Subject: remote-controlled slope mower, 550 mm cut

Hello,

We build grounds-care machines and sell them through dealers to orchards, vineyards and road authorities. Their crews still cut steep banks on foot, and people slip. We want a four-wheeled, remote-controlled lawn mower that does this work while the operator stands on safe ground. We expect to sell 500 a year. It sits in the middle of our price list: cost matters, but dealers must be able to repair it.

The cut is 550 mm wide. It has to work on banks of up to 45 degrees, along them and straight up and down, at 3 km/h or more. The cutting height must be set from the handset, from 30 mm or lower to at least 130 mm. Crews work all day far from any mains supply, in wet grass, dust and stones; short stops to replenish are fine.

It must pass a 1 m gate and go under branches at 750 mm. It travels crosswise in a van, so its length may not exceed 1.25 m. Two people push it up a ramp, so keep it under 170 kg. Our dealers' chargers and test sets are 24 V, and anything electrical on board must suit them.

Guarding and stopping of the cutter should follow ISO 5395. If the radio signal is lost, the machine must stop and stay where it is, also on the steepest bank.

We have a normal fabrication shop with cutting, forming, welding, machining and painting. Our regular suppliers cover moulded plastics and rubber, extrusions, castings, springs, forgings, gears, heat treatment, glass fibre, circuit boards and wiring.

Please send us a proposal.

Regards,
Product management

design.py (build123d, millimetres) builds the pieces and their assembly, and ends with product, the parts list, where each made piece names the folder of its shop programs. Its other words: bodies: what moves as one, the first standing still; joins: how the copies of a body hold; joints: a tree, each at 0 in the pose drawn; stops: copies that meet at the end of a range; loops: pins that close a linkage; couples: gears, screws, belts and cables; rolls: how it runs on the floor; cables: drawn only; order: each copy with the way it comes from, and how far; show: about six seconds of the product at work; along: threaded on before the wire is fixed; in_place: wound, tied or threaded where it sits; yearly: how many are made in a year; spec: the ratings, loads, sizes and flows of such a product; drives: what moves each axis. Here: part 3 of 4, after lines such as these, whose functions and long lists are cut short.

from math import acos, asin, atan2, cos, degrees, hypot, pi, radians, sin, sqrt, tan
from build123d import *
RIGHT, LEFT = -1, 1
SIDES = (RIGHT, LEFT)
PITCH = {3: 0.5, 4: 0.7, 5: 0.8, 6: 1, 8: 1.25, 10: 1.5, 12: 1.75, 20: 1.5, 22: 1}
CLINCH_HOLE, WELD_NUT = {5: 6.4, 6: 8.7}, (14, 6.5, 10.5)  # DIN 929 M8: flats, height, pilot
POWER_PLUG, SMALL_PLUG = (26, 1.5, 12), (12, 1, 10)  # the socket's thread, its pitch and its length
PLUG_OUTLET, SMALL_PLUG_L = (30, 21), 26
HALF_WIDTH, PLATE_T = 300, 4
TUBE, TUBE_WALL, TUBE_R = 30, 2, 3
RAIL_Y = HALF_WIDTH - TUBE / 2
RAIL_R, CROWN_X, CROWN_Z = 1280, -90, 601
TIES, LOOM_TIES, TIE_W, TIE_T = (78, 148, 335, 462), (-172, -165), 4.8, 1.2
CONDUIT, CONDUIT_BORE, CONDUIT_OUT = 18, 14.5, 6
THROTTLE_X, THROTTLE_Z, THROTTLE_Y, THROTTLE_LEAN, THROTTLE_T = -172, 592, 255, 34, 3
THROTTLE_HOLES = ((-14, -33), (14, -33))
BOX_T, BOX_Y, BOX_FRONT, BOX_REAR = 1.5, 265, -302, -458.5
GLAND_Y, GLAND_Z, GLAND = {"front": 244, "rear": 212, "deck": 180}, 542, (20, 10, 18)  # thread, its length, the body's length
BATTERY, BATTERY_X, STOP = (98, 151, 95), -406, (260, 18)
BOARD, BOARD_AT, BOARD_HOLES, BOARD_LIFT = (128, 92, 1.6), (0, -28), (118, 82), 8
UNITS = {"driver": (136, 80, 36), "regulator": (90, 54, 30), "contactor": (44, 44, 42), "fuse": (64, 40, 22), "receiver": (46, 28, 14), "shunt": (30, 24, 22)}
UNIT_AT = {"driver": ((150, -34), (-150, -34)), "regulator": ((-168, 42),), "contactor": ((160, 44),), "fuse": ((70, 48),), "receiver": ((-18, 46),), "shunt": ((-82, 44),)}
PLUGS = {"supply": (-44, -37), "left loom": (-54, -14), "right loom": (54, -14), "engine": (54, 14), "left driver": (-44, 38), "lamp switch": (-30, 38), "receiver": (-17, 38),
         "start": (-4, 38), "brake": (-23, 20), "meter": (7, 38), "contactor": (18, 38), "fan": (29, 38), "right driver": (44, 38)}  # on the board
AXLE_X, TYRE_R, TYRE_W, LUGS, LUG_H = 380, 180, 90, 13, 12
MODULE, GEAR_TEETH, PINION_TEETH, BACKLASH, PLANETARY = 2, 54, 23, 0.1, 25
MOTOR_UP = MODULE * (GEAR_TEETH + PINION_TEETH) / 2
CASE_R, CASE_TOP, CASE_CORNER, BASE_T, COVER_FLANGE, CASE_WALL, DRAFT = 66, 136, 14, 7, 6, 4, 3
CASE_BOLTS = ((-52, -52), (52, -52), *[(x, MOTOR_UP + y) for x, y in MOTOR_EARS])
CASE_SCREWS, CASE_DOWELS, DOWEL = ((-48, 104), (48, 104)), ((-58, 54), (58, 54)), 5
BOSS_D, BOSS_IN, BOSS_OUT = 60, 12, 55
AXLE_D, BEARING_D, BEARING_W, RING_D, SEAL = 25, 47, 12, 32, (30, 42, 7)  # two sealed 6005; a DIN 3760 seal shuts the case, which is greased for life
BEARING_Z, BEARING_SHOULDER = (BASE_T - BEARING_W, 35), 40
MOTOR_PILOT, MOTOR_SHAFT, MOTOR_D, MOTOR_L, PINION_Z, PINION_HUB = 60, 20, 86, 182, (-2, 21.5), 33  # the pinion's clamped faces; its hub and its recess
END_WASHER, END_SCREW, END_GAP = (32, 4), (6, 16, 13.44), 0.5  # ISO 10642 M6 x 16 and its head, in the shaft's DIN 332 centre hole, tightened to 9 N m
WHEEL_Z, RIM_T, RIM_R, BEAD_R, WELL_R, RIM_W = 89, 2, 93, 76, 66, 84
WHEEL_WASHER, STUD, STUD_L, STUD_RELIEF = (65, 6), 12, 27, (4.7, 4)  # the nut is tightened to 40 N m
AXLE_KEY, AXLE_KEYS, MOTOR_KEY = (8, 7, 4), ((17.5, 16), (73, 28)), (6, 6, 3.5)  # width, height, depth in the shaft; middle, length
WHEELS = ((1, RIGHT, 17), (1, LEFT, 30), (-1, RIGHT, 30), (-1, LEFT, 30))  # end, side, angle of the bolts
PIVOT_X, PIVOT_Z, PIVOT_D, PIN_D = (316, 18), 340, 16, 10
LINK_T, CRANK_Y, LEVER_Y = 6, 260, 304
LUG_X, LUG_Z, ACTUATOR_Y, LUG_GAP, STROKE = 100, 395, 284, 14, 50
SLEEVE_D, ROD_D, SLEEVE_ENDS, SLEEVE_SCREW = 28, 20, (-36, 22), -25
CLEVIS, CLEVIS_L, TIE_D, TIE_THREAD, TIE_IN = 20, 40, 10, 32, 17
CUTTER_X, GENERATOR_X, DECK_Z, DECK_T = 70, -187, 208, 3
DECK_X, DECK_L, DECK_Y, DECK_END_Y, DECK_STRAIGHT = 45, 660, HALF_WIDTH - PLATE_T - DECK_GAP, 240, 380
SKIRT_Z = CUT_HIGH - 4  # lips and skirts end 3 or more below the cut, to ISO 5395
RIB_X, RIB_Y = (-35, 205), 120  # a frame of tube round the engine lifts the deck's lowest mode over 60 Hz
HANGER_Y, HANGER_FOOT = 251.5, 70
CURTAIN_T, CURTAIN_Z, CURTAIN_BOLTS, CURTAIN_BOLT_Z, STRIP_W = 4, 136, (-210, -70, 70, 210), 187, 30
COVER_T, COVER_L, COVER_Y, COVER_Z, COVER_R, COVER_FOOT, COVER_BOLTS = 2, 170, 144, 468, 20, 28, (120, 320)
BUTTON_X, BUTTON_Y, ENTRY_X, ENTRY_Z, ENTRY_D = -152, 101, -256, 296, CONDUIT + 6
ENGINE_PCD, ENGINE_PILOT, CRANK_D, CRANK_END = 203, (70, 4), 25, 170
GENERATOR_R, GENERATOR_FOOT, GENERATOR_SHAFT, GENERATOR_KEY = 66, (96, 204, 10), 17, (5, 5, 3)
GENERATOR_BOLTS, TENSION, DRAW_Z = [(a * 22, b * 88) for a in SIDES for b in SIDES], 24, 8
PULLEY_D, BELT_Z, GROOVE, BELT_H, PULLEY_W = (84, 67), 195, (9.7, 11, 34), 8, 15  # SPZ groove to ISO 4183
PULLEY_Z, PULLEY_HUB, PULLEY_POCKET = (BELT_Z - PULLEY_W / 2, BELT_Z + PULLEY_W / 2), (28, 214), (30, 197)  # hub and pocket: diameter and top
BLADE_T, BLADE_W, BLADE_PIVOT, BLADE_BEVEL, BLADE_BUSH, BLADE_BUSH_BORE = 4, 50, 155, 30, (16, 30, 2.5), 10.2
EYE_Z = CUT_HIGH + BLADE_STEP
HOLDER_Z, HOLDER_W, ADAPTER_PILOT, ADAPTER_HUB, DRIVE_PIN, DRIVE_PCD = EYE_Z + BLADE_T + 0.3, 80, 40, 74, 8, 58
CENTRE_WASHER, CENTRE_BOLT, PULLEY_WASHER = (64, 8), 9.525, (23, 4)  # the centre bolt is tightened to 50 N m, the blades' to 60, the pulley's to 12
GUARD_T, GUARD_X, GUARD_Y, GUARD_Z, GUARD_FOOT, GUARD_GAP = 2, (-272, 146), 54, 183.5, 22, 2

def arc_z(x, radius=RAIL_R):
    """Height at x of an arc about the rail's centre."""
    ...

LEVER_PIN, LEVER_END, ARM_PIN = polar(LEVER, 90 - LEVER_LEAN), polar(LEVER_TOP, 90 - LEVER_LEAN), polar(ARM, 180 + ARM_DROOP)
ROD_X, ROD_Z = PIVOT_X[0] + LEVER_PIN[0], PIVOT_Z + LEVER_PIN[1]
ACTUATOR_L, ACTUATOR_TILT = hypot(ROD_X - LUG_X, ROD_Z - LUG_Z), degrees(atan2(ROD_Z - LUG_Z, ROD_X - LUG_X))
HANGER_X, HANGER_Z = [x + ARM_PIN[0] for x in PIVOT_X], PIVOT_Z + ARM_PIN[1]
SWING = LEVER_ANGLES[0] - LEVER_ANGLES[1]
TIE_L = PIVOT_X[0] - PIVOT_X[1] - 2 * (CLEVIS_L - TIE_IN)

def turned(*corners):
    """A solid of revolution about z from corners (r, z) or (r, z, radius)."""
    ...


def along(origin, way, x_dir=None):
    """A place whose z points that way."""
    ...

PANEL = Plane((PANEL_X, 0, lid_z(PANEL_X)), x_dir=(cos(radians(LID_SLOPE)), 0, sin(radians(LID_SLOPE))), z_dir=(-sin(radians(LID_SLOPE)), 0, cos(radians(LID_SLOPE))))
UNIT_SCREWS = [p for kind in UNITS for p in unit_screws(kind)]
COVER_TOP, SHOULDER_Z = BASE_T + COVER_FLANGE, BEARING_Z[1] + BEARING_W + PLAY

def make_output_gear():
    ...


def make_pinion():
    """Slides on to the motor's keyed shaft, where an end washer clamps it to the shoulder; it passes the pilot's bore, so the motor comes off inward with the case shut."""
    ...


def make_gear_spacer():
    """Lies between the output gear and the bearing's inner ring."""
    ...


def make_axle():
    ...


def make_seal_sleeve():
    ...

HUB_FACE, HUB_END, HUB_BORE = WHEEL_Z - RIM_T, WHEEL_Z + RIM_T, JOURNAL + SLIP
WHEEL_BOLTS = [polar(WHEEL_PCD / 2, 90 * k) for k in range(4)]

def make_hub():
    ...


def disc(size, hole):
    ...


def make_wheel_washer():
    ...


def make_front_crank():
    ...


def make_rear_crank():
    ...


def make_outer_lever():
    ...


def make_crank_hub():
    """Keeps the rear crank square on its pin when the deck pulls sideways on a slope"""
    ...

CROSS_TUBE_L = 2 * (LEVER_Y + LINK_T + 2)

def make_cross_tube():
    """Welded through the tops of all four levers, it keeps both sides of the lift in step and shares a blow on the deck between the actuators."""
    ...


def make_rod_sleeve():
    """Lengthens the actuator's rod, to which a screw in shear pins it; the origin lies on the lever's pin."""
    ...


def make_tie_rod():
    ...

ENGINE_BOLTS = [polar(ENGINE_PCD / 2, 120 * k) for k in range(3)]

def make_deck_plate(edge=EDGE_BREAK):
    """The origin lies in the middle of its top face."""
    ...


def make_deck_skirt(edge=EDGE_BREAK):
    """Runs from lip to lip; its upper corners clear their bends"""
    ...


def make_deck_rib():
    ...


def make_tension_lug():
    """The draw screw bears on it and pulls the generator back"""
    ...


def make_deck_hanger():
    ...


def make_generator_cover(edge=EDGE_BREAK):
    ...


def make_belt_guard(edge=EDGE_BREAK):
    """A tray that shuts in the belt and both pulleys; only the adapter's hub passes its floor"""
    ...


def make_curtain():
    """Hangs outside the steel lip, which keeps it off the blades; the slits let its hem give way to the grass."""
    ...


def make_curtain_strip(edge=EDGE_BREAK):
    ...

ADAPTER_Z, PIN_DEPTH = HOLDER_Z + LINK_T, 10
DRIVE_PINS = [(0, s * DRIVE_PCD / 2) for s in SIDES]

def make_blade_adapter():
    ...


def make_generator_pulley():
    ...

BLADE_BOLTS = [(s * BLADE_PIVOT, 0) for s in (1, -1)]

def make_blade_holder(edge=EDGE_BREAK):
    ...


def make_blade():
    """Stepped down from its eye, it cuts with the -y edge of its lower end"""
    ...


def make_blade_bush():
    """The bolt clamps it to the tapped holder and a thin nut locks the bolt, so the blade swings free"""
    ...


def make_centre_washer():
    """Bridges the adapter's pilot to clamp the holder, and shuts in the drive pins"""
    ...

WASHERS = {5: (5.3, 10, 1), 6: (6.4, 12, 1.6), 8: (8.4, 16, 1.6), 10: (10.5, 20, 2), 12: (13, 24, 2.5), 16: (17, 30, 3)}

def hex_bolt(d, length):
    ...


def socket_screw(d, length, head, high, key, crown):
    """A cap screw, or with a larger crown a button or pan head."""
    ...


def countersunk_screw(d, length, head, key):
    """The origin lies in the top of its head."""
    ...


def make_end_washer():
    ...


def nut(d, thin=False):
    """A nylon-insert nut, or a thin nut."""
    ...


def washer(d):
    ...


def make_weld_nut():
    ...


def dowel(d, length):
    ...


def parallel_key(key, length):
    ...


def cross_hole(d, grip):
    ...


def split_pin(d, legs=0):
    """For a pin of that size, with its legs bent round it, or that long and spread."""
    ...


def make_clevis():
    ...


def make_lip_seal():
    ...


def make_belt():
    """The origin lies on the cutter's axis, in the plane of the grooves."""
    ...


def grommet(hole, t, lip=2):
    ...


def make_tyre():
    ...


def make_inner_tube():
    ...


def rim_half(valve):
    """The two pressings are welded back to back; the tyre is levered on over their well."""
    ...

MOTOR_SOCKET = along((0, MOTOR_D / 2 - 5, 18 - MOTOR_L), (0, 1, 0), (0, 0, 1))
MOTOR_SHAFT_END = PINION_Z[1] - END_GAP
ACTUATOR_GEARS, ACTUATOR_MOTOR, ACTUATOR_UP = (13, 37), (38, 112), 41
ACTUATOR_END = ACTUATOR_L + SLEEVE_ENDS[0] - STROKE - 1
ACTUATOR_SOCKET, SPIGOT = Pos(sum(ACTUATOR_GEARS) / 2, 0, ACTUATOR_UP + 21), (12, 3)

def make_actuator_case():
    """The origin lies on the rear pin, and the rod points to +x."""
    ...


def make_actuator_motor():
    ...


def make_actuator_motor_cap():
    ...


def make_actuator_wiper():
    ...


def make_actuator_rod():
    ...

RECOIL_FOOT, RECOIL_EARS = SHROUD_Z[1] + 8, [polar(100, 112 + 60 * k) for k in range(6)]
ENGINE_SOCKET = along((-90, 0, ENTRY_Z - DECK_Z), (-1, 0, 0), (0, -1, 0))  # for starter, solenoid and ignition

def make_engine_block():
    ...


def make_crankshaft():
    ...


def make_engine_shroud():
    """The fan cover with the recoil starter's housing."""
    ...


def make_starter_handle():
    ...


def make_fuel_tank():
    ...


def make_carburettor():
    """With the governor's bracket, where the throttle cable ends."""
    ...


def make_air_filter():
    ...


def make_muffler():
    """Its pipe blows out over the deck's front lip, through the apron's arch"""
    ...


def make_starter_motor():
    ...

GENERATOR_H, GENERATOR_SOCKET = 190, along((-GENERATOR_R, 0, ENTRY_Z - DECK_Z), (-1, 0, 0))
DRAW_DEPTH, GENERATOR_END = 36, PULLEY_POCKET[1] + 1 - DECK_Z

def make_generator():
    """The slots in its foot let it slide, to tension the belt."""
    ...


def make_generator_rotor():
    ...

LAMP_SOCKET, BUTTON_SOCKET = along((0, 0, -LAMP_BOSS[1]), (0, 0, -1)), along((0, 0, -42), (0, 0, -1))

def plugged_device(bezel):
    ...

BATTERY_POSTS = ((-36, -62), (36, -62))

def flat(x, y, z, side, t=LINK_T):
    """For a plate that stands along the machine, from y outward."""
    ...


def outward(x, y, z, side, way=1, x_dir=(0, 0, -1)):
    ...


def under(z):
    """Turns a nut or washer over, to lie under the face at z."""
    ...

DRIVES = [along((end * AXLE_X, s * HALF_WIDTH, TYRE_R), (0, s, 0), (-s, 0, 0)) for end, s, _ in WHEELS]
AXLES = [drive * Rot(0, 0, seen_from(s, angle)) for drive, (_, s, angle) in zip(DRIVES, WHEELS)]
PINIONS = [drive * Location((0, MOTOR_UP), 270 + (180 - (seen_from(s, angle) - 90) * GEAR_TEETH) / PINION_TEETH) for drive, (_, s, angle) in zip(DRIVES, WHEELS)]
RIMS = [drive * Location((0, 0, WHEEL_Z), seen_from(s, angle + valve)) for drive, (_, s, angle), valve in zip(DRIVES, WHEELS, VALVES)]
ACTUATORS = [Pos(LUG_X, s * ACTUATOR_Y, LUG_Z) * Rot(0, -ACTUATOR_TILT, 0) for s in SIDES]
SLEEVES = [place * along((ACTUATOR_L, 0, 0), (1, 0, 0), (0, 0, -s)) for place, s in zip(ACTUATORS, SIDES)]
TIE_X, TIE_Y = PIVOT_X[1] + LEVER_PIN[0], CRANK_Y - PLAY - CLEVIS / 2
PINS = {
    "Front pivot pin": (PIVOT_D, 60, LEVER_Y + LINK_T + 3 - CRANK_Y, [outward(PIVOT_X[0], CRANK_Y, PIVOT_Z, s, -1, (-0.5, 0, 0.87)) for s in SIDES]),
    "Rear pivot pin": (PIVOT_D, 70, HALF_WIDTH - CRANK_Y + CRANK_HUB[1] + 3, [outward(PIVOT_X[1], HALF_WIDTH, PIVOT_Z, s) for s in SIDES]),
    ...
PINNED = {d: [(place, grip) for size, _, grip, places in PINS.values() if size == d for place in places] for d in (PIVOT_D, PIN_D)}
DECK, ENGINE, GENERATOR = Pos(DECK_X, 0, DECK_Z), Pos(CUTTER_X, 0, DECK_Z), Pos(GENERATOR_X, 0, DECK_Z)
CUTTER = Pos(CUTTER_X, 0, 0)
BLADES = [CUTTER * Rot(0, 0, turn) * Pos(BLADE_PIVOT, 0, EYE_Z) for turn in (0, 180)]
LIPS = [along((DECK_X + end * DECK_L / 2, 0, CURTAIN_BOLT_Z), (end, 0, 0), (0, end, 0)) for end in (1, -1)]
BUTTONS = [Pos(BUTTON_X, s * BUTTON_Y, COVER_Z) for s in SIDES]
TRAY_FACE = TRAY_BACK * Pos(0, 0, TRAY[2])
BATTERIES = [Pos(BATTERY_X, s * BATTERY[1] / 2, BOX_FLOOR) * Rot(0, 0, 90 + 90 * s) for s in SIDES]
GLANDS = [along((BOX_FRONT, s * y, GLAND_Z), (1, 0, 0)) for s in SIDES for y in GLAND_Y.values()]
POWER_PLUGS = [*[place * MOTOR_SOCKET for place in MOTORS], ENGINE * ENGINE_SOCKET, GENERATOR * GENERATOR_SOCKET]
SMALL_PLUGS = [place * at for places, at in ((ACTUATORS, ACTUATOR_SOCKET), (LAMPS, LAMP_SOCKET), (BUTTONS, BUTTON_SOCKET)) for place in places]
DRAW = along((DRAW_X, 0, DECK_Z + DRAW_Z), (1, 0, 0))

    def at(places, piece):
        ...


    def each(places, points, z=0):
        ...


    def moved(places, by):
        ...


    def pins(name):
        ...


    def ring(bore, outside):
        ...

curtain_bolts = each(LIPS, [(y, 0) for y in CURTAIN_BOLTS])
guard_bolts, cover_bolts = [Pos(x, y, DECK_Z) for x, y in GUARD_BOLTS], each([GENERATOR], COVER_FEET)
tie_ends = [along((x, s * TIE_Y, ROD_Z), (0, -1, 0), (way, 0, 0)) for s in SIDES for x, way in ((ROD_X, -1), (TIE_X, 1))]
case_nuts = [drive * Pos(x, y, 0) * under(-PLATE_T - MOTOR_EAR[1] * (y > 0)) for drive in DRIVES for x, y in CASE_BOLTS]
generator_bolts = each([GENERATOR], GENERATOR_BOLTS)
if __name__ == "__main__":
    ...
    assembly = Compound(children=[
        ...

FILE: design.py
        *at(PINIONS, make_pinion()),  # Pinion
        *at(moved(PINIONS, Pos(0, 0, PINION_Z[1])), make_end_washer()),  # Pinion washer
        *at(moved(PINIONS, Pos(0, 0, PINION_Z[1] + END_WASHER[1])), countersunk_screw(*END_SCREW, 4)),  # Pinion screw
        *at(each(DRIVES, CASE_DOWELS, 0.5), dowel(DOWEL, 12)),  # Case dowel
        *at(each(DRIVES, CASE_SCREWS, COVER_TOP), socket_screw(5, 12, 8.5, 5, 4, 0.5)),  # Case screw
        *at(each(DRIVES, CASE_BOLTS[:2], COVER_TOP), socket_screw(8, 30, 13, 8, 6, 0.8)),  # Case bolt
        *at(each(DRIVES, CASE_BOLTS[2:], COVER_TOP), socket_screw(8, 40, 13, 8, 6, 0.8)),  # Motor bolt
        *at(case_nuts + moved(generator_bolts, Pos(0, 0, GENERATOR_FOOT[2])), washer(8)),  # Washer M8
        *at(moved(case_nuts, Pos(0, 0, WASHERS[8][2])), nut(8)),  # Lock nut M8
        *at([place * Pos(0, 0, z) for place in DRIVES for z in BEARING_Z], ring(RING_D, BEARING_D)),  # Bearing outer ring
        *at([place * Pos(0, 0, z) for place in AXLES for z in BEARING_Z], ring(AXLE_D, RING_D)),  # Bearing inner ring
        *at(moved(DRIVES, Pos(0, 0, BOSS_OUT - SEAL[2])), make_lip_seal()),  # Lip seal
        *at(AXLES, make_axle()),  # Axle
        *at(AXLES, make_output_gear()),  # Output gear
        *at(moved(AXLES, Pos(0, 0, BASE_T)), make_gear_spacer()),  # Gear spacer
        *at(moved(AXLES, Pos(AXLE_D / 2 - AXLE_KEY[2], 0, AXLE_KEYS[0][0])), parallel_key(AXLE_KEY, AXLE_KEYS[0][1])),  # Gear key
        *at(moved(AXLES, Pos(AXLE_D / 2 - AXLE_KEY[2], 0, AXLE_KEYS[1][0])), parallel_key(AXLE_KEY, AXLE_KEYS[1][1])),  # Hub key
        *at(AXLES, make_seal_sleeve()),  # Seal sleeve
        *at(AXLES, make_hub()),  # Hub
        *at([along((end * AXLE_X, s * (HALF_WIDTH + WHEEL_Z), TYRE_R), (0, 1, 0)) for end, s, _ in WHEELS], make_tyre()),  # Tyre
        *at(RIMS, make_inner_tube()),  # Inner tube
        *at(RIMS, rim_half(True)),  # Outer rim
        *at(moved(RIMS, under(0)), rim_half(False)),  # Inner rim
        *at(each(AXLES, WHEEL_BOLTS, HUB_END), washer(10)),  # Wheel bolt washer
        *at(each(AXLES, WHEEL_BOLTS, HUB_END + WASHERS[10][2]), hex_bolt(10, 16)),  # Wheel bolt
        *at(moved(AXLES, Pos(0, 0, HUB_END)), make_wheel_washer()),  # Wheel washer
        *at(moved(AXLES, Pos(0, 0, HUB_END + WHEEL_WASHER[1])), washer(STUD)),  # Washer M12
        *at(moved(AXLES, Pos(0, 0, HUB_END + WHEEL_WASHER[1] + WASHERS[STUD][2])), nut(STUD)),  # Axle nut
        *at([flat(PIVOT_X[0], CRANK_Y, PIVOT_Z, s) for s in SIDES], make_front_crank()),  # Front crank
        *at([flat(PIVOT_X[1], CRANK_Y, PIVOT_Z, s) for s in SIDES], make_rear_crank()),  # Rear crank
        *at([outward(PIVOT_X[1], CRANK_Y, PIVOT_Z, s, -1) for s in SIDES], make_crank_hub()),  # Crank hub
        *at([flat(PIVOT_X[0], LEVER_Y, PIVOT_Z, s) for s in SIDES], make_outer_lever()),  # Outer lever
        along((PIVOT_X[0] + LEVER_END[0], -CROSS_TUBE_L / 2, PIVOT_Z + LEVER_END[1]), (0, 1, 0)) * make_cross_tube(),  # Cross tube-1
        *pins("Front pivot pin"),  # Front pivot pin
        *pins("Rear pivot pin"),  # Rear pivot pin
        *pins("Lever pin"),  # Lever pin
        *pins("Clevis pin"),  # Clevis pin
        *pins("Hanger pin"),  # Hanger pin
        *at([place * Pos(0, 0, -grip) for place, grip in PINNED[PIVOT_D]] + [outward(PIVOT_X[0], HALF_WIDTH, PIVOT_Z, s) for s in SIDES], washer(PIVOT_D)),  # Pivot washer
        *at([place * Pos(0, 0, -grip) for place, grip in PINNED[PIN_D]] + [outward(x, CRANK_Y, HANGER_Z, s, -1) for x in HANGER_X for s in SIDES], washer(PIN_D)),  # Pin washer
        *at([place * Pos(0, 0, -cross_hole(PIVOT_D, grip)) for place, grip in PINNED[PIVOT_D]], split_pin(PIVOT_D, 20)),  # Pivot split pin
        *at([place * Pos(0, 0, -cross_hole(PIN_D, grip)) for place, grip in PINNED[PIN_D]], split_pin(PIN_D)),  # Split pin
        *at([along((TIE_X + CLEVIS_L - TIE_IN, s * TIE_Y, ROD_Z), (1, 0, 0)) for s in SIDES], make_tie_rod()),  # Tie rod
        *at(tie_ends, make_clevis()),  # Clevis
        *at(moved(tie_ends, along((CLEVIS_L, 0, 0), (1, 0, 0))), nut(TIE_D, True)),  # Tie rod nut
        *at(ACTUATORS, make_actuator_case()),  # Actuator case
        *at(moved(ACTUATORS, along((ACTUATOR_GEARS[1], 0, ACTUATOR_UP), (1, 0, 0))), make_actuator_motor()),  # Actuator motor
        *at(moved(ACTUATORS, along((ACTUATOR_MOTOR[1] - 4, 0, ACTUATOR_UP), (1, 0, 0))), make_actuator_motor_cap()),  # Actuator motor cap
        *at(ACTUATORS, make_actuator_wiper()),  # Actuator wiper
        *at(ACTUATORS, make_actuator_rod()),  # Actuator rod
        *at(SLEEVES, make_rod_sleeve()),  # Rod sleeve
        *at(moved(SLEEVES, along((0, SLEEVE_D / 2, SLEEVE_SCREW), (0, 1, 0))), socket_screw(6, 30, 10.5, 3.3, 4, 2.6)),  # Sleeve screw
        DECK * make_deck_plate(),  # Deck plate-1
        *at([Pos(DECK_X, 0, SKIRT_Z) * Rot(0, 0, turn) for turn in (180, 0)], make_deck_skirt()),  # Deck skirt
        *at([along((sum(RIB_X) / 2, s * RIB_Y, DECK_Z + TUBE / 2), (1, 0, 0)) for s in SIDES], make_deck_rib()),  # Deck rib
        DRAW * make_tension_lug(),  # Tension lug-1
        *at(moved(generator_bolts, under(-DECK_T)), make_weld_nut()),  # Weld nut
        *at([flat(x, HANGER_Y, HANGER_Z, s) for x in HANGER_X for s in SIDES], make_deck_hanger()),  # Deck hanger
        *at(LIPS, make_curtain()),  # Curtain
        *at(moved(LIPS, Pos(0, 0, CURTAIN_T)), make_curtain_strip()),  # Curtain strip
        *at(moved(curtain_bolts, Pos(0, 0, CURTAIN_T + DECK_T)), hex_bolt(6, 20)),  # Bolt M6
        *at(moved(curtain_bolts, under(-DECK_T)), nut(6)),  # Lock nut M6
        Location() * make_belt_guard(),  # Belt guard-1
        *at(moved(guard_bolts, under(-DECK_T - GUARD_T)) + moved(cover_bolts, Pos(0, 0, COVER_T)), hex_bolt(6, 12)),  # Guard bolt
        GENERATOR * make_generator_cover(),  # Generator cover-1
        *at([outward(ENTRY_X, COVER_Y, ENTRY_Z, s) for s in SIDES], grommet(ENTRY_D, COVER_T)),  # Cover grommet
        BUTTONS[0] * plugged_device([(14.5, 0), (14.5, 9, 1), (8, 9), (8, 13), (0, 13)]),  # Stop button-1
        BUTTONS[0] * Pos(0, 0, 13) * turned((0, 0), (19.5, 0), (19.5, 8, 3), (0, 10)),  # Stop button mushroom-1
        BUTTONS[1] * plugged_device([(14.5, 0), (14.5, 4), (14, 4), (13.5, 14, 2), (0, 15)]),  # Charge lamp-1
        ENGINE * make_engine_block(),  # Engine block-1
        ENGINE * make_engine_shroud(),  # Engine shroud-1

        *at(each([ENGINE], RECOIL_EARS[::2], RECOIL_FOOT), hex_bolt(6, 8)),  # Recoil screw
        ENGINE * Location((-42, -72, 272), 245) * Rot(180, 0, 0) * make_starter_handle(),  # Starter handle-1
        ENGINE * make_fuel_tank(),  # Fuel tank-1
        ENGINE * make_carburettor(),  # Carburettor-1
        ENGINE * make_air_filter(),  # Air filter-1
        ENGINE * make_muffler(),  # Muffler-1
        ENGINE * make_starter_motor(),  # Starter motor-1
        ENGINE * make_crankshaft(),  # Crankshaft-1
        *at(moved(each([ENGINE], ENGINE_BOLTS), under(-DECK_T)), washer(10)),  # Engine washer
        *at(moved(each([ENGINE], ENGINE_BOLTS), under(-DECK_T - WASHERS[10][2])), hex_bolt(10, 25)),  # Engine bolt
        GENERATOR * make_generator(),  # Generator-1
        GENERATOR * make_generator_rotor(),  # Generator rotor-1
        *at(moved(generator_bolts, Pos(0, 0, GENERATOR_FOOT[2] + WASHERS[8][2])) + [Pos(GENERATOR_X, 0, 0) * under(PULLEY_POCKET[1] - PULLEY_WASHER[1])], hex_bolt(8, 25)),  # Generator bolt
        DRAW * under(0) * socket_screw(6, 40, 10, 6, 5, 0.6),  # Draw screw-1
        Pos(GENERATOR_X, 0, 0) * make_generator_pulley(),  # Generator pulley-1
        Pos(GENERATOR_X, 0, PULLEY_POCKET[1] - PULLEY_WASHER[1]) * disc(PULLEY_WASHER, 8.4),  # Pulley washer-1
        Pos(CUTTER_X, 0, BELT_Z) * make_belt(),  # Belt-1
        CUTTER * make_blade_adapter(),  # Blade adapter-1
        *at(each([CUTTER], DRIVE_PINS, HOLDER_Z + 1), dowel(DRIVE_PIN, 14)),  # Drive pin
        CUTTER * Pos(0, 0, HOLDER_Z) * make_blade_holder(),  # Blade holder-1
        CUTTER * Pos(0, 0, HOLDER_Z - CENTRE_WASHER[1]) * make_centre_washer(),  # Centre washer-1
        CUTTER * under(HOLDER_Z - CENTRE_WASHER[1]) * hex_bolt(CENTRE_BOLT, 38.1),  # Centre bolt-1
        *at(BLADES, make_blade()),  # Blade
        *at(BLADES, make_blade_bush()),  # Blade bush
        *at(moved(BLADES, under(-BLADE_BUSH[2])), hex_bolt(10, 20)),  # Blade bolt
        *at(moved(BLADES, Pos(0, 0, ADAPTER_Z - EYE_Z)), nut(10, True)),  # Blade nut
    ])


# ---------------------------------------------------------------- product
RED, BLACK, ZINC, STEEL, SHEET = "#e8341c paint", "black plastic", "zinc steel", "mild steel S235", "steel DC01"
UP, DOWN, FORE, AFT, TO_LEFT, TO_RIGHT = (0, 0, 1), (0, 0, -1), (1, 0, 0), (-1, 0, 0), (0, 1, 0), (0, -1, 0)


def made(name, material, finish, **more):
    return {name: {"folder": name.lower().replace(" ", "_"), "material": material, "finish": finish, **more}}


def unit(bought, parts):
    """The parts of one bought unit: finish, material, grams and any further words."""
    return {name: {"bought": bought, "finish": p[0], "material": p[1], "grams": p[2], **(p[3] if len(p) > 3 else {})} for name, p in parts.items()}


def threads(d, runs, male=False, pitch=None):
    return {"threads": [{"male": male, "d": d, "pitch": pitch or PITCH.get(d, 25.4 / 24), "from": list(a), "to": list(b)} for a, b in runs]}


def tapped(d, points, z0, z1):
    return threads(d, [((*p, z0), (*p, z1)) for p in points])


def socketed(place, size, more=None):
    """The thread of a socket at that place, beside a piece's other threads."""
    d, pitch, long = size
    return {"threads": [*(more or {"threads": []})["threads"], *threads(d, [[tuple((place * Pos(0, 0, z)).position) for z in (0, long)]], True, pitch)["threads"]]}


def spigots(male, *starts, way=UP):
    """The threads by which the actuator's parts are screwed together."""
    return threads(2 * SPIGOT[0], [(start, tuple(Vector(start) + Vector(way) * SPIGOT[1])) for start in starts], male, 1)


def coupling(size):
    d, pitch, long = size
    return threads(d, [((0, 0, 2), (0, 0, long + 1))], pitch=pitch)


BARREL = threads(22, [((0, 0, 0), (0, 0, -14))], True)
PIECES = {}
for piece in (
    *[made(name, STEEL, RED) for name in ("Side plate right", "Side plate left", "Front apron", "Rear apron", "Crossbeam", "Front post", "Rear post", "Top rail", "Throttle bracket", "Pivot boss", "Actuator lug",
                                          "Crank hub", "Cross tube", "Deck plate", "Deck skirt", "Deck hanger", "Deck rib", "Tension lug", "Curtain strip")],
    *[made(name, SHEET, RED) for name in ("Hood", "Box floor", "Box shell", "Battery stop", "Box lid", "Generator cover", "Belt guard")],
    *[made(name, "structural steel S355", RED) for name in ("Front crank", "Rear crank", "Outer lever")],
    made("Battery strap", STEEL, ZINC),
    made("Centre washer", "wear steel 450 HB", ZINC),
    made("Wheel washer", "structural steel S355", ZINC),
    made("Pivot bush", "phosphor bronze", "bronze"),
    made("Electronics plate", "aluminium 5052-H32", "aluminium"),
    made("Control board", "FR4", "green plastic"),
    made("Gear case base", "aluminium A356", "aluminium"),
    made("Gear case cover", "aluminium A356", "#3a3b3e paint"),
    made("Pinion", "case-hardening steel 16MnCr5", "steel"),
    made("Output gear", "case-hardening steel 16MnCr5", "steel"),
    made("Gear spacer", SHEET, "steel"),
    made("Axle", "alloy steel 42CrMo4", "steel"),
    made("Seal sleeve", "stainless steel 303", "stainless steel"),
    made("Hub", "steel C45", ZINC),
    made("Tie rod", "alloy steel 42CrMo4", "blackened steel", **threads(TIE_D, [((0, 0, 0), (0, 0, TIE_THREAD)), ((0, 0, TIE_L), (0, 0, TIE_L - TIE_THREAD))], True)),
    made("Rod sleeve", STEEL, ZINC),
    made("Curtain", "rubber EPDM", "black rubber"),
    made("Generator pulley", "steel C45", ZINC),
    made("Blade adapter", "steel C45", ZINC),
    made("Blade holder", "alloy steel 42CrMo4", "black paint"),
    made("Blade", "spring steel", "blackened steel"),
    made("Blade bush", "alloy steel 42CrMo4", "blackened steel"),
    {name: {"bought": size} for name, size in {
        "Lamp screw": "ISO7045 M4x10", "Lock nut M4": "ISO10511 M4", "Clinch nut M5": "CLINCH M5", "Clinch nut M6": "CLINCH M6", "Fan screw": "ISO7045 M4x35", "Socket screw": "ISO7045 M3x10", "Lock nut M3": "ISO10511 M3",
        "Case dowel": "ISO2338 5x12", "Case bolt": "ISO4762 M8x30", "Motor bolt": "ISO4762 M8x40", "Washer M8": "ISO7089 M8", "Lock nut M8": "ISO7040 M8", "Bearing outer ring": "BEARING 6005 2RS", "Bearing inner ring": "BEARING 6005 2RS",
        "Wheel bolt washer": "ISO7089 M10", "Washer M12": "ISO7089 M12", "Axle nut": "ISO7040 M12", "Pivot washer": "ISO7089 M16", "Pin washer": "ISO7089 M10", "Tie rod nut": "ISO4035 M10",
        "Bolt M6": "ISO4017 M6x20", "Lock nut M6": "ISO7040 M6", "Engine washer": "ISO7089 M10", "Drive pin": "ISO2338 8x14", "Blade nut": "ISO4035 M10", "Lid washer": "ISO7089 M5"}.items()},
    {name: {"bought": f"{size} with thread lock"} for name, size in {
        "Strap bolt": "ISO4017 M6x12", "Case screw": "ISO4762 M5x12", "Pinion screw": "ISO10642 M6x16",
        "Wheel bolt": "ISO4017 M10x16", "Sleeve screw": "ISO7380 M6x30", "Engine bolt": "ISO4017 M10x25", "Guard bolt": "ISO4017 M6x12", "Blade bolt": "ISO4017 M10x20 grade 10.9"}.items()},
    {name: {"bought": f"{size} with nylon patch"} for name, size in {
        "Unit screw": "ISO7045 M4x8", "Board screw": "ISO7045 M3x14", "Throttle screw": "ISO7045 M5x14", "Lid screw": "ISO4762 M5x12", "Generator bolt": "ISO4017 M8x25", "Draw screw": "ISO4762 M6x40"}.items()},
    {name: {"bought": f"clevis pin {d} x {length}, head to ISO 2341, cross hole 3.2", "material": "steel C45", "finish": ZINC if d == PIVOT_D else "blackened steel"} for name, (d, length, _, _) in PINS.items()},
    {name: {"bought": f"split pin ISO 1234 3.2 x {length}", "material": STEEL, "finish": ZINC} for name, length in (("Pivot split pin", 36), ("Split pin", 18))},
    unit("clevis DIN 71752 G10 x 20, yellow zinc", {"Clevis": ("brass", "steel C45", 72, threads(TIE_D, [((CLEVIS_L, 0, 0), (20, 0, 0))]))}),
    unit("parallel key DIN 6885 A 8 x 7 x 16", {"Gear key": ("steel", "steel C45", 6)}),
    unit("parallel key DIN 6885 A 8 x 7 x 28", {"Hub key": ("steel", "steel C45", 11)}),
    unit("countersunk shaft end washer 32 x 4 for M6", {"Pinion washer": ("blackened steel", "steel C45", 23)}),
    unit("thick washer DIN 6340 8.4", {"Pulley washer": (ZINC, "steel C45", 11)}),
    unit("hexagon weld nut DIN 929 M8", {"Weld nut": (RED, STEEL, 5.5, tapped(8, [(0, 0)], -0.9, WELD_NUT[1]))}),
    unit("hexagon bolt 3/8-24 UNF x 1 1/2, grade 8, with thread lock", {"Centre bolt": (ZINC, "alloy steel 42CrMo4", 28, threads(CENTRE_BOLT, [((0, 0, 0), (0, 0, -38.1))], True))}),
    unit("radial shaft seal DIN 3760 30 x 42 x 7", {"Lip seal": ("black rubber", "rubber NBR", 8)}),
    unit("cogged V-belt XPZ 737", {"Belt": ("black rubber", "rubber CR", 50)}),
    unit("cable tie 4.8 x 200", {"Cable tie": (BLACK, "PA6", 1.2, {"flexible": True})}),
    unit("cable tie 4.8 x 250", {"Loom tie": (BLACK, "PA6", 1.5, {"flexible": True})}),
    unit("conduit gland M20 x 1.5 for 18 mm conduit, IP66, with seal", {"Conduit gland": (BLACK, "PA6", 8, threads(GLAND[0], [((0, 0, 0), (0, 0, -GLAND[1]))], True))}),
    unit("gland nut M20 x 1.5", {"Gland nut": (BLACK, "PA6", 1.6, tapped(GLAND[0], [(0, 0)], 0, 6))}),
    unit("keyed angled plug M26, 45 A, IP67", {"Power plug": (BLACK, "PA6-GF30", 45, coupling(POWER_PLUG))}),
    unit("keyed plug M12, 4 A, IP67", {"Small plug": (BLACK, "PA6", 8, coupling(SMALL_PLUG))}),
    unit("rubber grommet 8 x 2", {"Aerial grommet": ("black rubber", "rubber EPDM", 0.4)}),
    unit("rubber grommet 24 x 18", {"Cover grommet": ("black rubber", "rubber EPDM", 2.5)}),
    unit("nylon spacer 6 x 3.2 x 8", {"Board spacer": ("white plastic", "PA6", 0.2)}),
    unit("self-adhesive sponge strip 40 x 5", {"Battery pad": ("black rubber", "foam", 9)}),  # drawn as the strap squeezes it, by 30%
    unit("tiller wheel 3.50-6 with tube, on a welded drop-centre rim", {"Tyre": ("#1d1f22 rubber", "rubber NR", 2100), "Inner tube": ("black rubber", "rubber NR", 260), "Outer rim": ("white paint", SHEET, 520), "Inner rim": ("white paint", SHEET, 520)}),
    unit("brushless DC motor 24 V 350 W 3000 rpm with planetary gearbox 25:1 (size 80, for 60 N m and 2500 N radial), 26 N m at its shaft, Hall encoder and spring brake 2 N m", {
        "Wheel motor": ("#34363a paint", "aluminium 6061-T6", 3900, socketed(MOTOR_SOCKET, POWER_PLUG)),
        "Wheel motor shaft": ("steel", "alloy steel 42CrMo4", 280, tapped(END_SCREW[0], [(0, 0)], MOTOR_SHAFT_END, MOTOR_SHAFT_END - END_SCREW[1]))}),
    unit("linear actuator 24 V 2 A, 1500 N, 50 mm stroke, 5 mm/s, self-locking lead screw, limit switches", {
        "Actuator case": ("aluminium", "aluminium A380", 480, socketed(ACTUATOR_SOCKET, SMALL_PLUG, spigots(True, (ACTUATOR_END - 12, 0, 0), (ACTUATOR_GEARS[1], 0, ACTUATOR_UP), way=FORE))),
        "Actuator motor": ("#4b5560 paint", SHEET, 260, spigots(False, (0, 0, 0), (0, 0, ACTUATOR_MOTOR[1] - ACTUATOR_GEARS[1] - 4 - SPIGOT[1]))), "Actuator motor cap": (ZINC, SHEET, 20, spigots(True, (0, 0, -SPIGOT[1]))),
        "Actuator wiper": (BLACK, "PA6", 12, spigots(False, (ACTUATOR_END - 12, 0, 0), way=FORE)), "Actuator rod": ("aluminium", "aluminium 6061-T6", 110)}),
    unit("petrol engine, four-stroke motor 224 cc, vertical shaft, 4.5 kW, 14 N m, governed to 3000 rpm, 24 V starter", {
        "Engine block": ("aluminium", "aluminium A380", 8200, socketed(ENGINE_SOCKET, POWER_PLUG, tapped(10, ENGINE_BOLTS, 0, 24))),
        "Engine shroud": (BLACK, "PA6-GF30", 1300, tapped(6, RECOIL_EARS[::2], RECOIL_FOOT, RECOIL_FOOT - 10)), "Recoil screw": (ZINC, "steel C45", 4, threads(6, [((0, 0, 0), (0, 0, -8))], True)),
        "Starter handle": ("#303236 plastic", "PP", 40), "Fuel tank": (BLACK, "HDPE", 550),
        "Carburettor": (ZINC, "zinc", 450), "Air filter": (BLACK, "PP", 300), "Muffler": ("#55565a paint", SHEET, 900), "Starter motor": ("black paint", SHEET, 1100),
        "Crankshaft": ("steel", "ductile iron", 3400, tapped(CENTRE_BOLT, [(0, 0)], CRANK_END - DECK_Z, CRANK_END - DECK_Z + 32))}),
    unit("permanent-magnet generator 28 V 1500 W, three-phase", {
        "Generator": ("aluminium", "aluminium A380", 3700, socketed(GENERATOR_SOCKET, POWER_PLUG, threads(6, [((-GENERATOR_R, 0, DRAW_Z), (DRAW_DEPTH - GENERATOR_R, 0, DRAW_Z))]))),
        "Generator rotor": ("steel", "steel C45", 1700, tapped(8, [(0, 0)], GENERATOR_END, GENERATOR_END + 25))}),
    unit("side lamp with LEDs, 24 V 6 W", {"Lamp bracket": ("#b8bcc0 paint", SHEET, 110), "Lamp reflector": ("white plastic", "ABS", 45, socketed(LAMP_SOCKET, SMALL_PLUG)), "Lamp lens": ("clear", "PC", 60)}),
    unit("throttle control with friction lever and Bowden cable", {
        "Throttle housing": (BLACK, "PA6-GF30", 110, threads(5, [*[((*p, 0), (*p, 12)) for p in THROTTLE_HOLES], ((0, 0, 26), (0, 0, 10))])), "Throttle lever": ("#303236 plastic", "PA6-GF30", 35),
        "Throttle axle screw": (ZINC, "steel C45", 6, threads(5, [((0, 0, 0), (0, 0, -12.8))], True))}),
    unit("fan 80 x 80 x 25, 24 V 2 W", {"Fan": (BLACK, "PBT-GF30", 80)}),
    unit("sealed lead-acid battery 12 V 12 Ah", {"Battery": (BLACK, "ABS", 3800)}),
    unit("dual brushless motor driver 24 V, 2 x 40 A, with brake outputs that switch apart from the motors", {"Motor driver": ("aluminium", "aluminium 6063-T6", 450)}),
    unit("three-phase rectifier-regulator 28 V 60 A, with shunt input that limits the charging current, and temperature probe", {"Rectifier regulator": ("aluminium", "aluminium A380", 280)}),
    unit("DC contactor 24 V 120 A", {"Drive contactor": (BLACK, "PBT-GF30", 150)}),
    unit("battery shunt 150 A 50 mV", {"Battery shunt": (BLACK, "PBT-GF30", 70)}),
    unit("fuse box 32 V with a MIDI fuse of 125 A and branch fuses of 40, 10 and 7.5 A", {"Fuse box": (BLACK, "PA6-GF30", 90)}),
    unit("radio receiver 2.4 GHz 5 V, S.BUS, with aerial lead", {"Radio receiver": (BLACK, "ABS", 15)}),
    unit("charging socket with flap, 24 V 5 A", {"Charging socket": (BLACK, "PA6", 18)}),
    unit("snap-in battery meter 24 V, IP65, with gasket", {"Battery meter": ("#2a2c30 plastic", "ABS", 30)}),
    unit("push button 22 mm, 24 V 5 A", {"Start button": ("chrome", "zinc", 45, BARREL), "Start button cap": ("#10b080 plastic", "PC", 2)}),
    unit("push button 22 mm with raised collar, 24 V 5 A", {"Brake button": ("chrome", "zinc", 45, BARREL), "Brake button cap": ("#f0c020 plastic", "PC", 2)}),
    unit("selector switch 22 mm, 24 V 5 A", {"Lamp switch": ("chrome", "zinc", 45, BARREL), "Lamp switch knob": (BLACK, "PA6", 3)}),
    unit("key switch 22 mm, 24 V 15 A", {"Key switch": ("chrome", "zinc", 55, BARREL), "Key switch cap": (BLACK, "PA6", 5)}),
    unit("emergency stop button 22 mm, latching, 24 V 10 A", {"Stop button": ("chrome", "zinc", 50, socketed(BUTTON_SOCKET, SMALL_PLUG, BARREL)), "Stop button mushroom": ("#e03030 plastic", "PC", 10)}),
    unit("indicator lamp 22 mm, green LED, 24 V 0.5 W", {"Charge lamp": ("#0a8a4a plastic", "PC", 18, socketed(BUTTON_SOCKET, SMALL_PLUG, BARREL))}),
    unit("ring nut M22 x 1", {"Panel nut": (BLACK, "PA6", 2, tapped(22, [(0, 0)], 0, 6))}),
):
    PIECES.update(piece)


def no(name, *numbers):
    return [f"{name}-{n}" for n in numbers]


def of(k, *names, each=1):
    """The copies of these pieces that belong to the k-th wheel or side."""
    return [f"{name}-{(k - 1) * each + n + 1}" for name in names for n in range(each)]


def one(*names):
    return of(1, *names)


def put(copies, way=None, travel=60):
    return {"put": copies, "from": list(way), "travel": travel} if way else {"put": copies}


def group(name, *steps):
    return {"group": name, "steps": list(steps)}


def pinned(pin, number, way, large=False):
    """A pin from that way, then its washer and its split pin."""
    return [put([pin], way, 100), put(no("Pivot washer" if large else "Pin washer", number), [-v for v in way], 16), {"put": no("Pivot split pin" if large else "Split pin", number), "in_place": "opened"}]


def hinge(name, on, moves, at, axis=(0, 1, 0), **more):
    return {"name": name, "type": "hinge", "on": on, "moves": moves, "at": list(at), "axis": list(axis), **more}


WHEEL_NAMES = ("front right wheel", "front left wheel", "rear right wheel", "rear left wheel")
RATIO, MOTOR_NM, MOTOR_RPM, EFFICIENCY = PLANETARY * GEAR_TEETH / PINION_TEETH, 1.11, 3000, 0.9
ENGINE_PARTS = one("Engine block", "Engine shroud", "Starter handle", "Fuel tank", "Carburettor", "Air filter", "Muffler", "Starter motor") + no("Recoil screw", 1, 2, 3)
ACTUATOR_PARTS = ("Actuator case", "Actuator motor", "Actuator motor cap", "Actuator wiper")
DECK_NUTS = no("Clinch nut M6", *range(3, 11))
BODIES = {
    "frame": one("Side plate right"),
    "deck": one("Deck plate", "Generator cover", "Stop button", "Stop button mushroom", "Charge lamp", "Generator", "Belt", "Belt guard") + ENGINE_PARTS + of(1, "Deck skirt", "Curtain", "Curtain strip", "Cover grommet", each=2) + of(1, "Engine washer", "Engine bolt", each=3)
    + of(1, "Deck hanger", "Generator bolt", "Hanger pin", each=4) + of(1, "Bolt M6", "Lock nut M6", "Guard bolt", each=8) + DECK_NUTS + of(5, "Washer M8", each=4) + no("Panel nut", 4, 5) + no("Pin washer", *range(7, 15)) + no("Split pin", *range(7, 11))
    + no("Crossbeam", 2, 3) + no("Deck rib", 1, 2) + one("Tension lug", "Draw screw") + of(1, "Weld nut", each=4) + no("Power plug", 5, 6) + no("Small plug", 5, 6),
    "front cranks": one("Cross tube") + of(1, "Front crank", "Outer lever", "Front pivot pin", "Pivot washer", "Pivot split pin", "Lever pin", "Pin washer", "Split pin", each=2) + no("Pivot washer", 5, 6),
    "cutter": one("Crankshaft", "Blade adapter", "Blade holder", "Centre washer", "Centre bolt") + of(1, "Drive pin", "Blade bush", "Blade bolt", "Blade nut", each=2),
    "generator rotor": one("Generator rotor", "Generator pulley", "Pulley washer") + no("Generator bolt", 5),
    "first blade": no("Blade", 1), "second blade": no("Blade", 2), "throttle lever": one("Throttle lever"),
}
LOOPS, COUPLES, DRIVEN, JOINS, DRIVE_STEPS, HANG_STEPS, WHEEL_STEPS = ([] for _ in range(7))
JOINTS = [hinge("front cranks", "frame", "front cranks", (PIVOT_X[0], -RAIL_Y, PIVOT_Z), range=[-SWING, 0])]
LIFT_STEPS = [
    put(no("Pivot bush", 1, 3), TO_LEFT, 50), put(no("Pivot bush", 2, 4), TO_RIGHT, 50),
    group("levers", put(one("Cross tube")), put(no("Front crank", 1), TO_RIGHT), put(no("Outer lever", 1), TO_RIGHT, 20), put(no("Front crank", 2), TO_LEFT), put(no("Outer lever", 2), TO_LEFT, 20)),
    {"put": ["@levers"], "path": [[-390, 0, 0], [0, 0, 70], [0, 700, 0]]},
]

for k, (name, (end, s, angle)) in enumerate(zip(WHEEL_NAMES, WHEELS), 1):
    out, back, radial = (0, s, 0), (0, -s, 0), (cos(radians(angle)), 0, sin(radians(angle)))
    outer, inner, wheel = of(k, "Bearing outer ring", each=2), of(k, "Bearing inner ring", each=2), of(k, "Tyre", "Inner tube", "Outer rim", "Inner rim")
    base, cover, axle, pinion, output_gear = of(k, "Gear case base", "Gear case cover", "Axle", "Pinion", "Output gear")
    BODIES[name] = [axle, output_gear, *of(k, "Gear key", "Gear spacer", "Hub key", "Seal sleeve", "Hub", "Wheel washer", "Washer M12", "Axle nut"), *wheel, *inner, *of(k, "Wheel bolt washer", "Wheel bolt", each=4)]
    BODIES[f"{name} pinion"] = of(k, "Pinion", "Wheel motor shaft", "Pinion washer", "Pinion screw")
    JOINTS += [hinge(name, "frame", name, (end * AXLE_X, s * (HALF_WIDTH + 20), TYRE_R)), hinge(f"{name} pinion", "frame", f"{name} pinion", (end * AXLE_X, s * (HALF_WIDTH - 15), TYRE_R + MOTOR_UP))]
    COUPLES.append({"follows": f"{name} pinion", "drive": name, "ratio": -GEAR_TEETH / PINION_TEETH, "between": [pinion, output_gear]})
    DRIVEN.append({"joint": name, "by": of(k, "Wheel motor", "Wheel motor shaft"), "rated": round(MOTOR_NM * RATIO * EFFICIENCY), "peak": round(2 * MOTOR_NM * RATIO * EFFICIENCY), "speed": round(6 * MOTOR_RPM / RATIO), "brake": True})
    # The output gear is warmed to 180 C, at which it slides on by hand, and shrinks tight; the bearings are pressed on by their inner rings.
    JOINS += [[a, b, "press"] for a, b in ((output_gear, axle), (inner[0], axle), (inner[1], axle), (f"Lip seal-{k}", cover),
                                           *[(dowel_pin, base) for dowel_pin in of(k, "Case dowel", each=2)])]
    DRIVE_STEPS += [
        group(f"axle {k}", put([axle]), put(of(k, "Gear key"), radial, 20), put([output_gear], back, 40), put(of(k, "Gear spacer"), back, 20), put([outer[0], inner[0]], back, 20), put([outer[1], inner[1]], out, 80)),
        group(f"drive {k}", put([base]), put(of(k, "Case dowel", each=2), out, 20), put([f"@axle {k}"], out, 40), put([cover], out, 110), put(of(k, "Case screw", each=2), out, 30),
              put(of(k, "Lip seal"), out, 70), put(of(k, "Seal sleeve"), out, 70), put(of(k, "Hub key"), radial, 20)),
        # The motor's own brake holds its shaft while the pinion's screw is tightened.
        group(f"motor {k}", put(of(k, "Wheel motor", "Wheel motor shaft")), put([pinion], out, 30), put(of(k, "Pinion washer"), out, 20), put(of(k, "Pinion screw"), out, 30)),
        put([f"@drive {k}"], out, 40), put(of(k, "Case bolt", each=2), out, 40), {"put": [f"@motor {k}"], "path": [[0, -40 * s, 0], [0, 0, -320]]}, put(of(k, "Motor bolt", each=2), out, 50),
        put(of(k, "Washer M8", each=4), back, 16), put(of(k, "Lock nut M8", each=4), back, 16), {"put": no("Power plug", k), "path": [[0, 0, 13], [0, -60 * s, 0], [0, 0, -360]]}]
    WHEEL_STEPS += [put(of(k, "Hub"), out, 70), put(wheel, out, 110), put(of(k, "Wheel bolt washer", each=4), out, 60), put(of(k, "Wheel bolt", each=4), out, 60),
                    put(of(k, "Wheel washer"), out, 60), put(of(k, "Washer M12"), out, 60), put(of(k, "Axle nut"), out, 60)]

for k, (side, s) in enumerate((("right", RIGHT), ("left", LEFT)), 1):
    out, back, plate = (0, s, 0), (0, -s, 0), f"Side plate {side}-1"
    front, (rear, tie, case, rod) = "front cranks", (f"{side} {name}" for name in ("rear crank", "tie rod", "actuator", "actuator rod"))
    BODIES[rear] = of(k, "Rear crank", "Crank hub", "Rear pivot pin", "Clevis pin") + of(k + 2, "Pivot washer", "Pivot split pin", "Pin washer", "Split pin")
    BODIES[tie] = of(k, "Tie rod") + of(k, "Clevis", "Tie rod nut", each=2)
    BODIES[case], BODIES[rod] = of(k, *ACTUATOR_PARTS, "Small plug"), of(k, "Actuator rod", "Rod sleeve", "Sleeve screw")
    JOINTS += [hinge(rear, "frame", rear, (PIVOT_X[1], s * RAIL_Y, PIVOT_Z)),
               hinge(tie, front, tie, (ROD_X, s * TIE_Y, ROD_Z)), hinge(case, "frame", case, (LUG_X, s * ACTUATOR_Y, LUG_Z)),
               {"name": f"{side} lift", "type": "slide", "on": case, "moves": rod, "at": list((ACTUATORS[k - 1] * Pos(ACTUATOR_END - 20, 0, 0)).position), "axis": [cos(radians(ACTUATOR_TILT)), 0, sin(radians(ACTUATOR_TILT))], "range": [-STROKE, 0]}]
    LOOPS += [{"between": [a, b], "at": [x, s * y, z], "axis": [0, 1, 0]} for a, b, x, y, z in (
        (rod, front, ROD_X, ACTUATOR_Y, ROD_Z), (tie, rear, TIE_X, TIE_Y, ROD_Z), ("deck", rear, HANGER_X[1], CRANK_Y, HANGER_Z))]
    DRIVEN.append({"joint": f"{side} lift", "by": of(k, "Actuator case", "Actuator rod"), "rated": 1500, "peak": 1800, "speed": 5, "brake": True})
    # MIG welds
    JOINS += [[a, b, "weld"] for a, b in (
        *[(plate, c) for c in (*one("Front apron", "Rear apron", "Crossbeam"), *of(k, "Front post", "Rear post", "Pivot boss", "Actuator lug"), *of(k + 2, "Pivot boss", "Actuator lug"))],
        *[(f"Top rail-{k}", c) for c in (*of(k, "Front post", "Rear post"), "Hood-1")], ("Hood-1", f"Front post-{k}"), *[("Cross tube-1", c) for c in of(k, "Front crank", "Outer lever")], of(k, "Rear crank", "Crank hub"),
        *[("Deck plate-1", c) for c in (*of(k, "Deck skirt", "Deck rib"), f"Crossbeam-{k + 1}", *no("Deck hanger", k, k + 2), *of(k, "Weld nut", each=2))], *[(f"Deck rib-{k}", c) for c in no("Crossbeam", 2, 3)])]
    JOINS += [[*of(n, "Pivot bush", "Pivot boss"), "press"] for n in (k, k + 2)] + [[tie_copy, f"Top rail-{k}", "tie"] for tie_copy in of(k, "Cable tie", each=len(TIES)) + of(k, "Loom tie", each=len(LOOM_TIES))]
    LIFT_STEPS += [
        put(no("Pivot washer", k + 4), DOWN, 60), *pinned(f"Front pivot pin-{k}", k, back, True),
        group(f"crank {k}", put(of(k, "Rear crank")), put(of(k, "Crank hub"), back, 20)), put([f"@crank {k}"], back, 60), *pinned(f"Rear pivot pin-{k}", k + 2, out, True),
        group(f"actuator {k}", put(of(k, *ACTUATOR_PARTS, "Actuator rod")), put(of(k, "Rod sleeve"), JOINTS[-1]["axis"], 40), put(of(k, "Sleeve screw"), out, 40)),
        {"put": [f"@actuator {k}"], "turn": {"at": [ROD_X, 0, ROD_Z], "axis": [0, 1, 0], "angle": 12}, "path": [[-52, 0, 0], [0, 100 * s, 0]]}, *pinned(f"Clevis pin-{k + 2}", k + 4, out),
        group(f"tie rod {k}", put(of(k, "Tie rod")), put(no("Tie rod nut", 2 * k - 1), FORE, 40), put(no("Tie rod nut", 2 * k), AFT, 40), put(no("Clevis", 2 * k - 1), FORE, 30), put(no("Clevis", 2 * k), AFT, 30)),
        {"put": [f"@tie rod {k}"], "path": [[0, -120 * s, 0], [0, 0, -450]]}, *pinned(f"Lever pin-{k}", k, out), *pinned(f"Clevis pin-{k}", k + 2, out)]
    for n in (k, k + 2):
        HANG_STEPS += [{"put": [copy], "path": [*moves, [0, 0, 170], [0, 200 * s, 0]]} for copy, moves in (
            (f"Pin washer-{n + 10}", [[0, 0, 30], [0, -45 * s, 0]]), (f"Hanger pin-{n}", [[0, -45 * s, 0]]), (f"Pin washer-{n + 6}", [[0, 14 * s, 0], [-45, 0, 0], [0, -64 * s, 0]]))]
        HANG_STEPS.append({"put": no("Split pin", n + 6), "in_place": "opened"})
    HANG_STEPS.append({"put": no("Small plug", k), "path": [[0, 0, 12], [0, 60 * s, 0]]})

JOINTS += [
    hinge("deck", "front cranks", "deck", (HANGER_X[0], -CRANK_Y, HANGER_Z)),
    hinge("cutter", "deck", "cutter", (CUTTER_X, 0, DECK_Z + 30), DOWN),
    hinge("generator", "deck", "generator rotor", (GENERATOR_X, 0, DECK_Z + 30), DOWN),
    *[hinge(name, "cutter", name, (CUTTER_X + x, 0, EYE_Z + BLADE_T / 2), UP, holds_by="load") for name, (x, _) in zip(("first blade", "second blade"), BLADE_BOLTS)],
    hinge("throttle", "frame", "throttle lever", (THROTTLE_X, 12.5 - THROTTLE_Y, THROTTLE_Z), range=[-2 * THROTTLE_LEAN, 0], holds_by=one("Throttle lever", "Throttle housing")),
]
COUPLES.append({"follows": "generator", "drive": "cutter", "between": one("Generator pulley", "Blade adapter"), "belt": "Belt-1"})
DRIVEN.append({"joint": "cutter", "by": one("Engine block", "Crankshaft"), "rated": 13, "peak": 14, "speed": 6 * 3000})
JOINS += [[a, b, "weld"] for a, b in (one("Throttle bracket", "Top rail"), one("Box floor", "Box shell"), one("Box floor", "Battery stop"), one("Box floor", "Crossbeam"), one("Box floor", "Rear apron"), one("Deck plate", "Tension lug"))]
JOINS += [[a, b, "press"] for a, b in (*[(c, "Box shell-1") for c in no("Clinch nut M5", 1, 2)], *[(c, "Box floor-1") for c in no("Clinch nut M5", 3, 4) + no("Clinch nut M6", 1, 2)],
                                       *[(c, "Deck plate-1") for c in DECK_NUTS], *[(c, "Blade adapter-1") for c in no("Drive pin", 1, 2)])]
JOINS += [["Battery meter-1", "Box lid-1", "snap"], ["Battery pad-1", "Battery strap-1", "glue"], ["Aerial grommet-1", "Box shell-1", "snap"], *[[c, "Generator cover-1", "snap"] for c in no("Cover grommet", 1, 2)]]

NORMAL, BELOW = tuple(PANEL.z_dir), tuple(-PANEL.z_dir)
FRAME_STEPS = [
    group("right side", put(one("Side plate right")), put(no("Pivot boss", 1, 3), TO_LEFT), put(no("Actuator lug", 1, 3), UP)),
    group("left side", put(one("Side plate left")), put(no("Pivot boss", 2, 4), TO_RIGHT), put(no("Actuator lug", 2, 4), UP)),
    group("shell", put(one("Box shell")), put(no("Clinch nut M5", 1, 2), AFT, 20)),
    group("box", put(one("Box floor")), put(no("Clinch nut M5", 3, 4), FORE, 20), put(no("Clinch nut M6", 1, 2), DOWN, 20), put(one("Battery stop"), UP), put(["@shell"], FORE, 200)),
    put(["@right side"]), put(one("Front apron", "Rear apron", "Crossbeam"), TO_LEFT), put(["@left side"], TO_LEFT, 100), put(["@box"], UP),
    put(no("Front post", 1, 2), FORE), put(no("Rear post", 1, 2), UP), put(no("Top rail", 1, 2), UP, 200), put(one("Hood"), UP, 320), put(one("Throttle bracket"), UP),
]
DECK_STEPS = [
    group("deck", put(one("Deck plate")), put(DECK_NUTS[:4], UP, 20), put(DECK_NUTS[4:] + of(1, "Weld nut", each=4), DOWN, 20), put(no("Deck skirt", 1, 2), DOWN, 80),
          put(no("Crossbeam", 2, 3), UP), put(no("Deck rib", 1, 2), UP), put(of(1, "Deck hanger", each=4) + one("Tension lug"), UP),
          *[put(copies, way, 30) for k, way in ((1, FORE), (2, AFT)) for copies in (no("Curtain", k), no("Curtain strip", k), of(k, "Bolt M6", each=4))],
          put(of(1, "Lock nut M6", each=4), AFT, 20), put(of(2, "Lock nut M6", each=4), FORE, 20),
          put(ENGINE_PARTS + one("Crankshaft"), UP, 180), put(of(1, "Engine washer", each=3), DOWN), put(of(1, "Engine bolt", each=3), DOWN), put(no("Power plug", 5), AFT, 14),
          put(one("Generator", "Generator rotor"), UP, 320), put(one("Generator pulley"), DOWN), put(one("Pulley washer"), DOWN), put(no("Generator bolt", 5), DOWN),
          put(one("Blade adapter"), DOWN), put(no("Drive pin", 1, 2), DOWN), {"put": one("Belt"), "in_place": "wound"},  # the endless belt is laid over both pulleys with the generator slid forward
          # The draw screw tensions the belt to 150 N a side; then the foot's bolts are tightened from above.
          put(one("Draw screw"), AFT), put(of(5, "Washer M8", each=4), UP, 20), put(of(1, "Generator bolt", each=4), UP, 30), put(no("Power plug", 6), AFT, 14),
          put(one("Belt guard"), DOWN), put(of(1, "Guard bolt", each=4), DOWN),
          put(["@cutter"], DOWN), put(one("Centre washer"), DOWN), put(one("Centre bolt"), DOWN),
          put(["@cover"], UP, 320), put(of(2, "Guard bolt", each=4), UP)),
    put(["@deck"], DOWN, 480),
]
BENCH_STEPS = [
    group("cutter", put(one("Blade holder")), put(no("Blade", 1, 2), DOWN), put(no("Blade bush", 1, 2), DOWN), put(no("Blade bolt", 1, 2), DOWN), put(no("Blade nut", 1, 2), UP)),
    group("cover", put(one("Generator cover")), put(one("Stop button", "Stop button mushroom"), UP), put(one("Charge lamp"), UP), put(no("Panel nut", 4, 5), DOWN), put(no("Small plug", 5, 6), DOWN, 12),
          put(no("Cover grommet", 1), TO_RIGHT, 20), put(no("Cover grommet", 2), TO_LEFT, 20)),
    group("electrics", put(one("Electronics plate")), put(no("Motor driver", 1, 2) + one("Rectifier regulator", "Drive contactor", "Fuse box", "Radio receiver", "Battery shunt"), AFT), put(of(1, "Unit screw", each=len(UNIT_SCREWS)), AFT),
          put(of(1, "Board spacer", each=4), AFT), put(one("Control board"), AFT), put(of(1, "Board screw", each=4), AFT)),
    group("lid", put(one("Box lid")), put(one("Charging socket"), NORMAL), put(no("Socket screw", 1, 2), NORMAL), put(no("Lock nut M3", 1, 2), BELOW, 30), put(one("Battery meter"), NORMAL),
          put(one("Start button", "Start button cap"), NORMAL), put(one("Brake button", "Brake button cap"), NORMAL), put(one("Lamp switch", "Lamp switch knob"), NORMAL), put(one("Key switch", "Key switch cap"), NORMAL), put(no("Panel nut", 1, 2, 3, 6), BELOW)),
    group("strap", put(one("Battery strap")), put(one("Battery pad"), DOWN, 110)),
]
BOX_STEPS = [
    {"put": one("Fan"), "path": [[0, 8, 0], [0, 0, 220]]}, put(no("Fan screw", 1, 2), TO_RIGHT), put(no("Lock nut M4", 5, 6), TO_LEFT, 20),
    {"put": ["@electrics"], "path": [[-6, 0, 0], [0, 0, 260]]}, put(no("Unit screw", *range(len(UNIT_SCREWS) + 1, len(UNIT_SCREWS) + 5)), FORE, 20),
    put(of(1, "Conduit gland", each=len(GLANDS)) + one("Aerial grommet"), FORE, 20), put(of(1, "Gland nut", each=len(GLANDS)), AFT, 20),
    # The box is wired before the batteries go in; they come out again, by the strap's two bolts, for work on the board.
    *[put(no("Battery", n), UP, 260) for n in (1, 2)], {"put": ["@strap"], "path": [[0, 0, 260]]}, put(no("Strap bolt", 1, 2), UP), put(["@lid"], UP, 260), *[put(of(k, name, each=2), way, 20) for name in ("Lid washer", "Lid screw") for k, way in ((1, FORE), (2, AFT))],
    *[put(of(k, "Lamp bracket", "Lamp reflector", "Lamp lens"), FORE) for k in (1, 2)], put(of(1, "Lamp screw", each=4), FORE), put(of(1, "Lock nut M4", each=4), AFT, 20),
    *[{"put": no("Small plug", n), "path": [[-60, 0, 0], [0, -100 * s, 0], [0, 0, -400]]} for n, s in zip((3, 4), SIDES)],
    put(one("Throttle housing", "Throttle lever", "Throttle axle screw"), TO_LEFT), put(no("Throttle screw", 1, 2), TO_RIGHT),
]


def cable(d, *corners, finish="black rubber"):
    """Straight runs with round bends between them; a body's name among the corners carries those after it."""
    body, path = "frame", []
    for c in corners:
        if isinstance(c, str):
            body = c
        else:
            path.append((body, Vector(c)))
    runs = [b - a for (_, a), (_, b) in zip(path, path[1:])]
    turns = [0, *[tan(radians(u.get_angle(v)) / 2) for u, v in zip(runs, runs[1:])], 0]
    through = [(*path[0], runs[0])]
    for k, (body, p) in enumerate(path[1:-1], 1):
        cut = turns[k] * min(5 * d, *[0.99 * runs[n].length / (turns[n] + turns[n + 1]) for n in (k - 1, k)])
        through += [(body, p + run.normalized() * way * cut, run) for run, way in ((runs[k - 1], -1), (runs[k], 1))]
    through.append((*path[-1], runs[-1]))
    kept = [point for before, point in zip([None, *through], through) if not before or point is through[-1] or (point[1] - before[1]).length > 2]
    if len(kept) > 2 and (kept[-1][1] - kept[-2][1]).length < 2:
        del kept[-2]
    return {"d": d, "finish": finish, "through": [[body, [round(v, 2) for v in p], [round(v, 3) for v in run.normalized()]] for body, p, run in kept]}


def lead_out(place, first, second):
    """A terminal and the first corner of its lead, along a place's z."""
    return [tuple((place * Pos(0, 0, z)).position) for z in (first, second)]


def plug(name, out=27):
    return lead_out(TRAY_FACE * Pos(*BOARD_AT, BOARD_LIFT + BOARD[2]) * Pos(*PLUGS[name]), 0, out)


def terminal(kind, n, u, v, out=30):
    return lead_out(TRAY_FACE * Pos(*UNIT_AT[kind][n], UNITS[kind][2]) * Pos(u, v), 0, out)


def pole(battery, n, up=28):
    return lead_out(BATTERIES[battery] * Pos(*BATTERY_POSTS[n], BATTERY[2] + 5), 0, up)


def device(place, depth=42, out=16):
    return lead_out(place, -depth, -depth - out)


def under_rail(x, s, sag=0):
    return x, s * (RAIL_Y + CONDUIT_OUT), arc_z(x, RAIL_R - TUBE - CONDUIT / 2) - sag


def gland(s, way, x=GLAND[2]):
    """A point on the axis of the front, rear or deck conduit's gland, that far before the box."""
    return BOX_FRONT + x, s * GLAND_Y[way], GLAND_Z

def into(s, way, x, beside=(0, 0)):
    """The end of a lead in a conduit's mouth, where it lies beside the others."""
    return [tuple(Vector(gland(s, way, at)) + (0, *beside)) for at in (x, GLAND[2])]


def outlet(n, out):
    """Where the lead leaves a power plug, and its first corner."""
    return lead_out(POWER_PLUGS[n] * along((PLUG_OUTLET[0], 0, PLUG_OUTLET[1]), FORE), 0, out)


def tail(n, out):
    return lead_out(SMALL_PLUGS[n], SMALL_PLUG_L, SMALL_PLUG_L + out)


def entry(s, y=0):
    return ENTRY_X, s * (COVER_Y - 4 + y), ENTRY_Z


# Leads are bundles of single cores, and are drawn up to the conduit that they run in, whose bore they fill by half at most; the conduits' corrugation is left off
PLUS, POWER_D, GENERATOR_LEAD, MOTOR_LEAD = "red rubber", 7, 9, 8  # 16 mm2; 3 x 6 mm2; 3 x 2.5 mm2 with Hall and brake cores
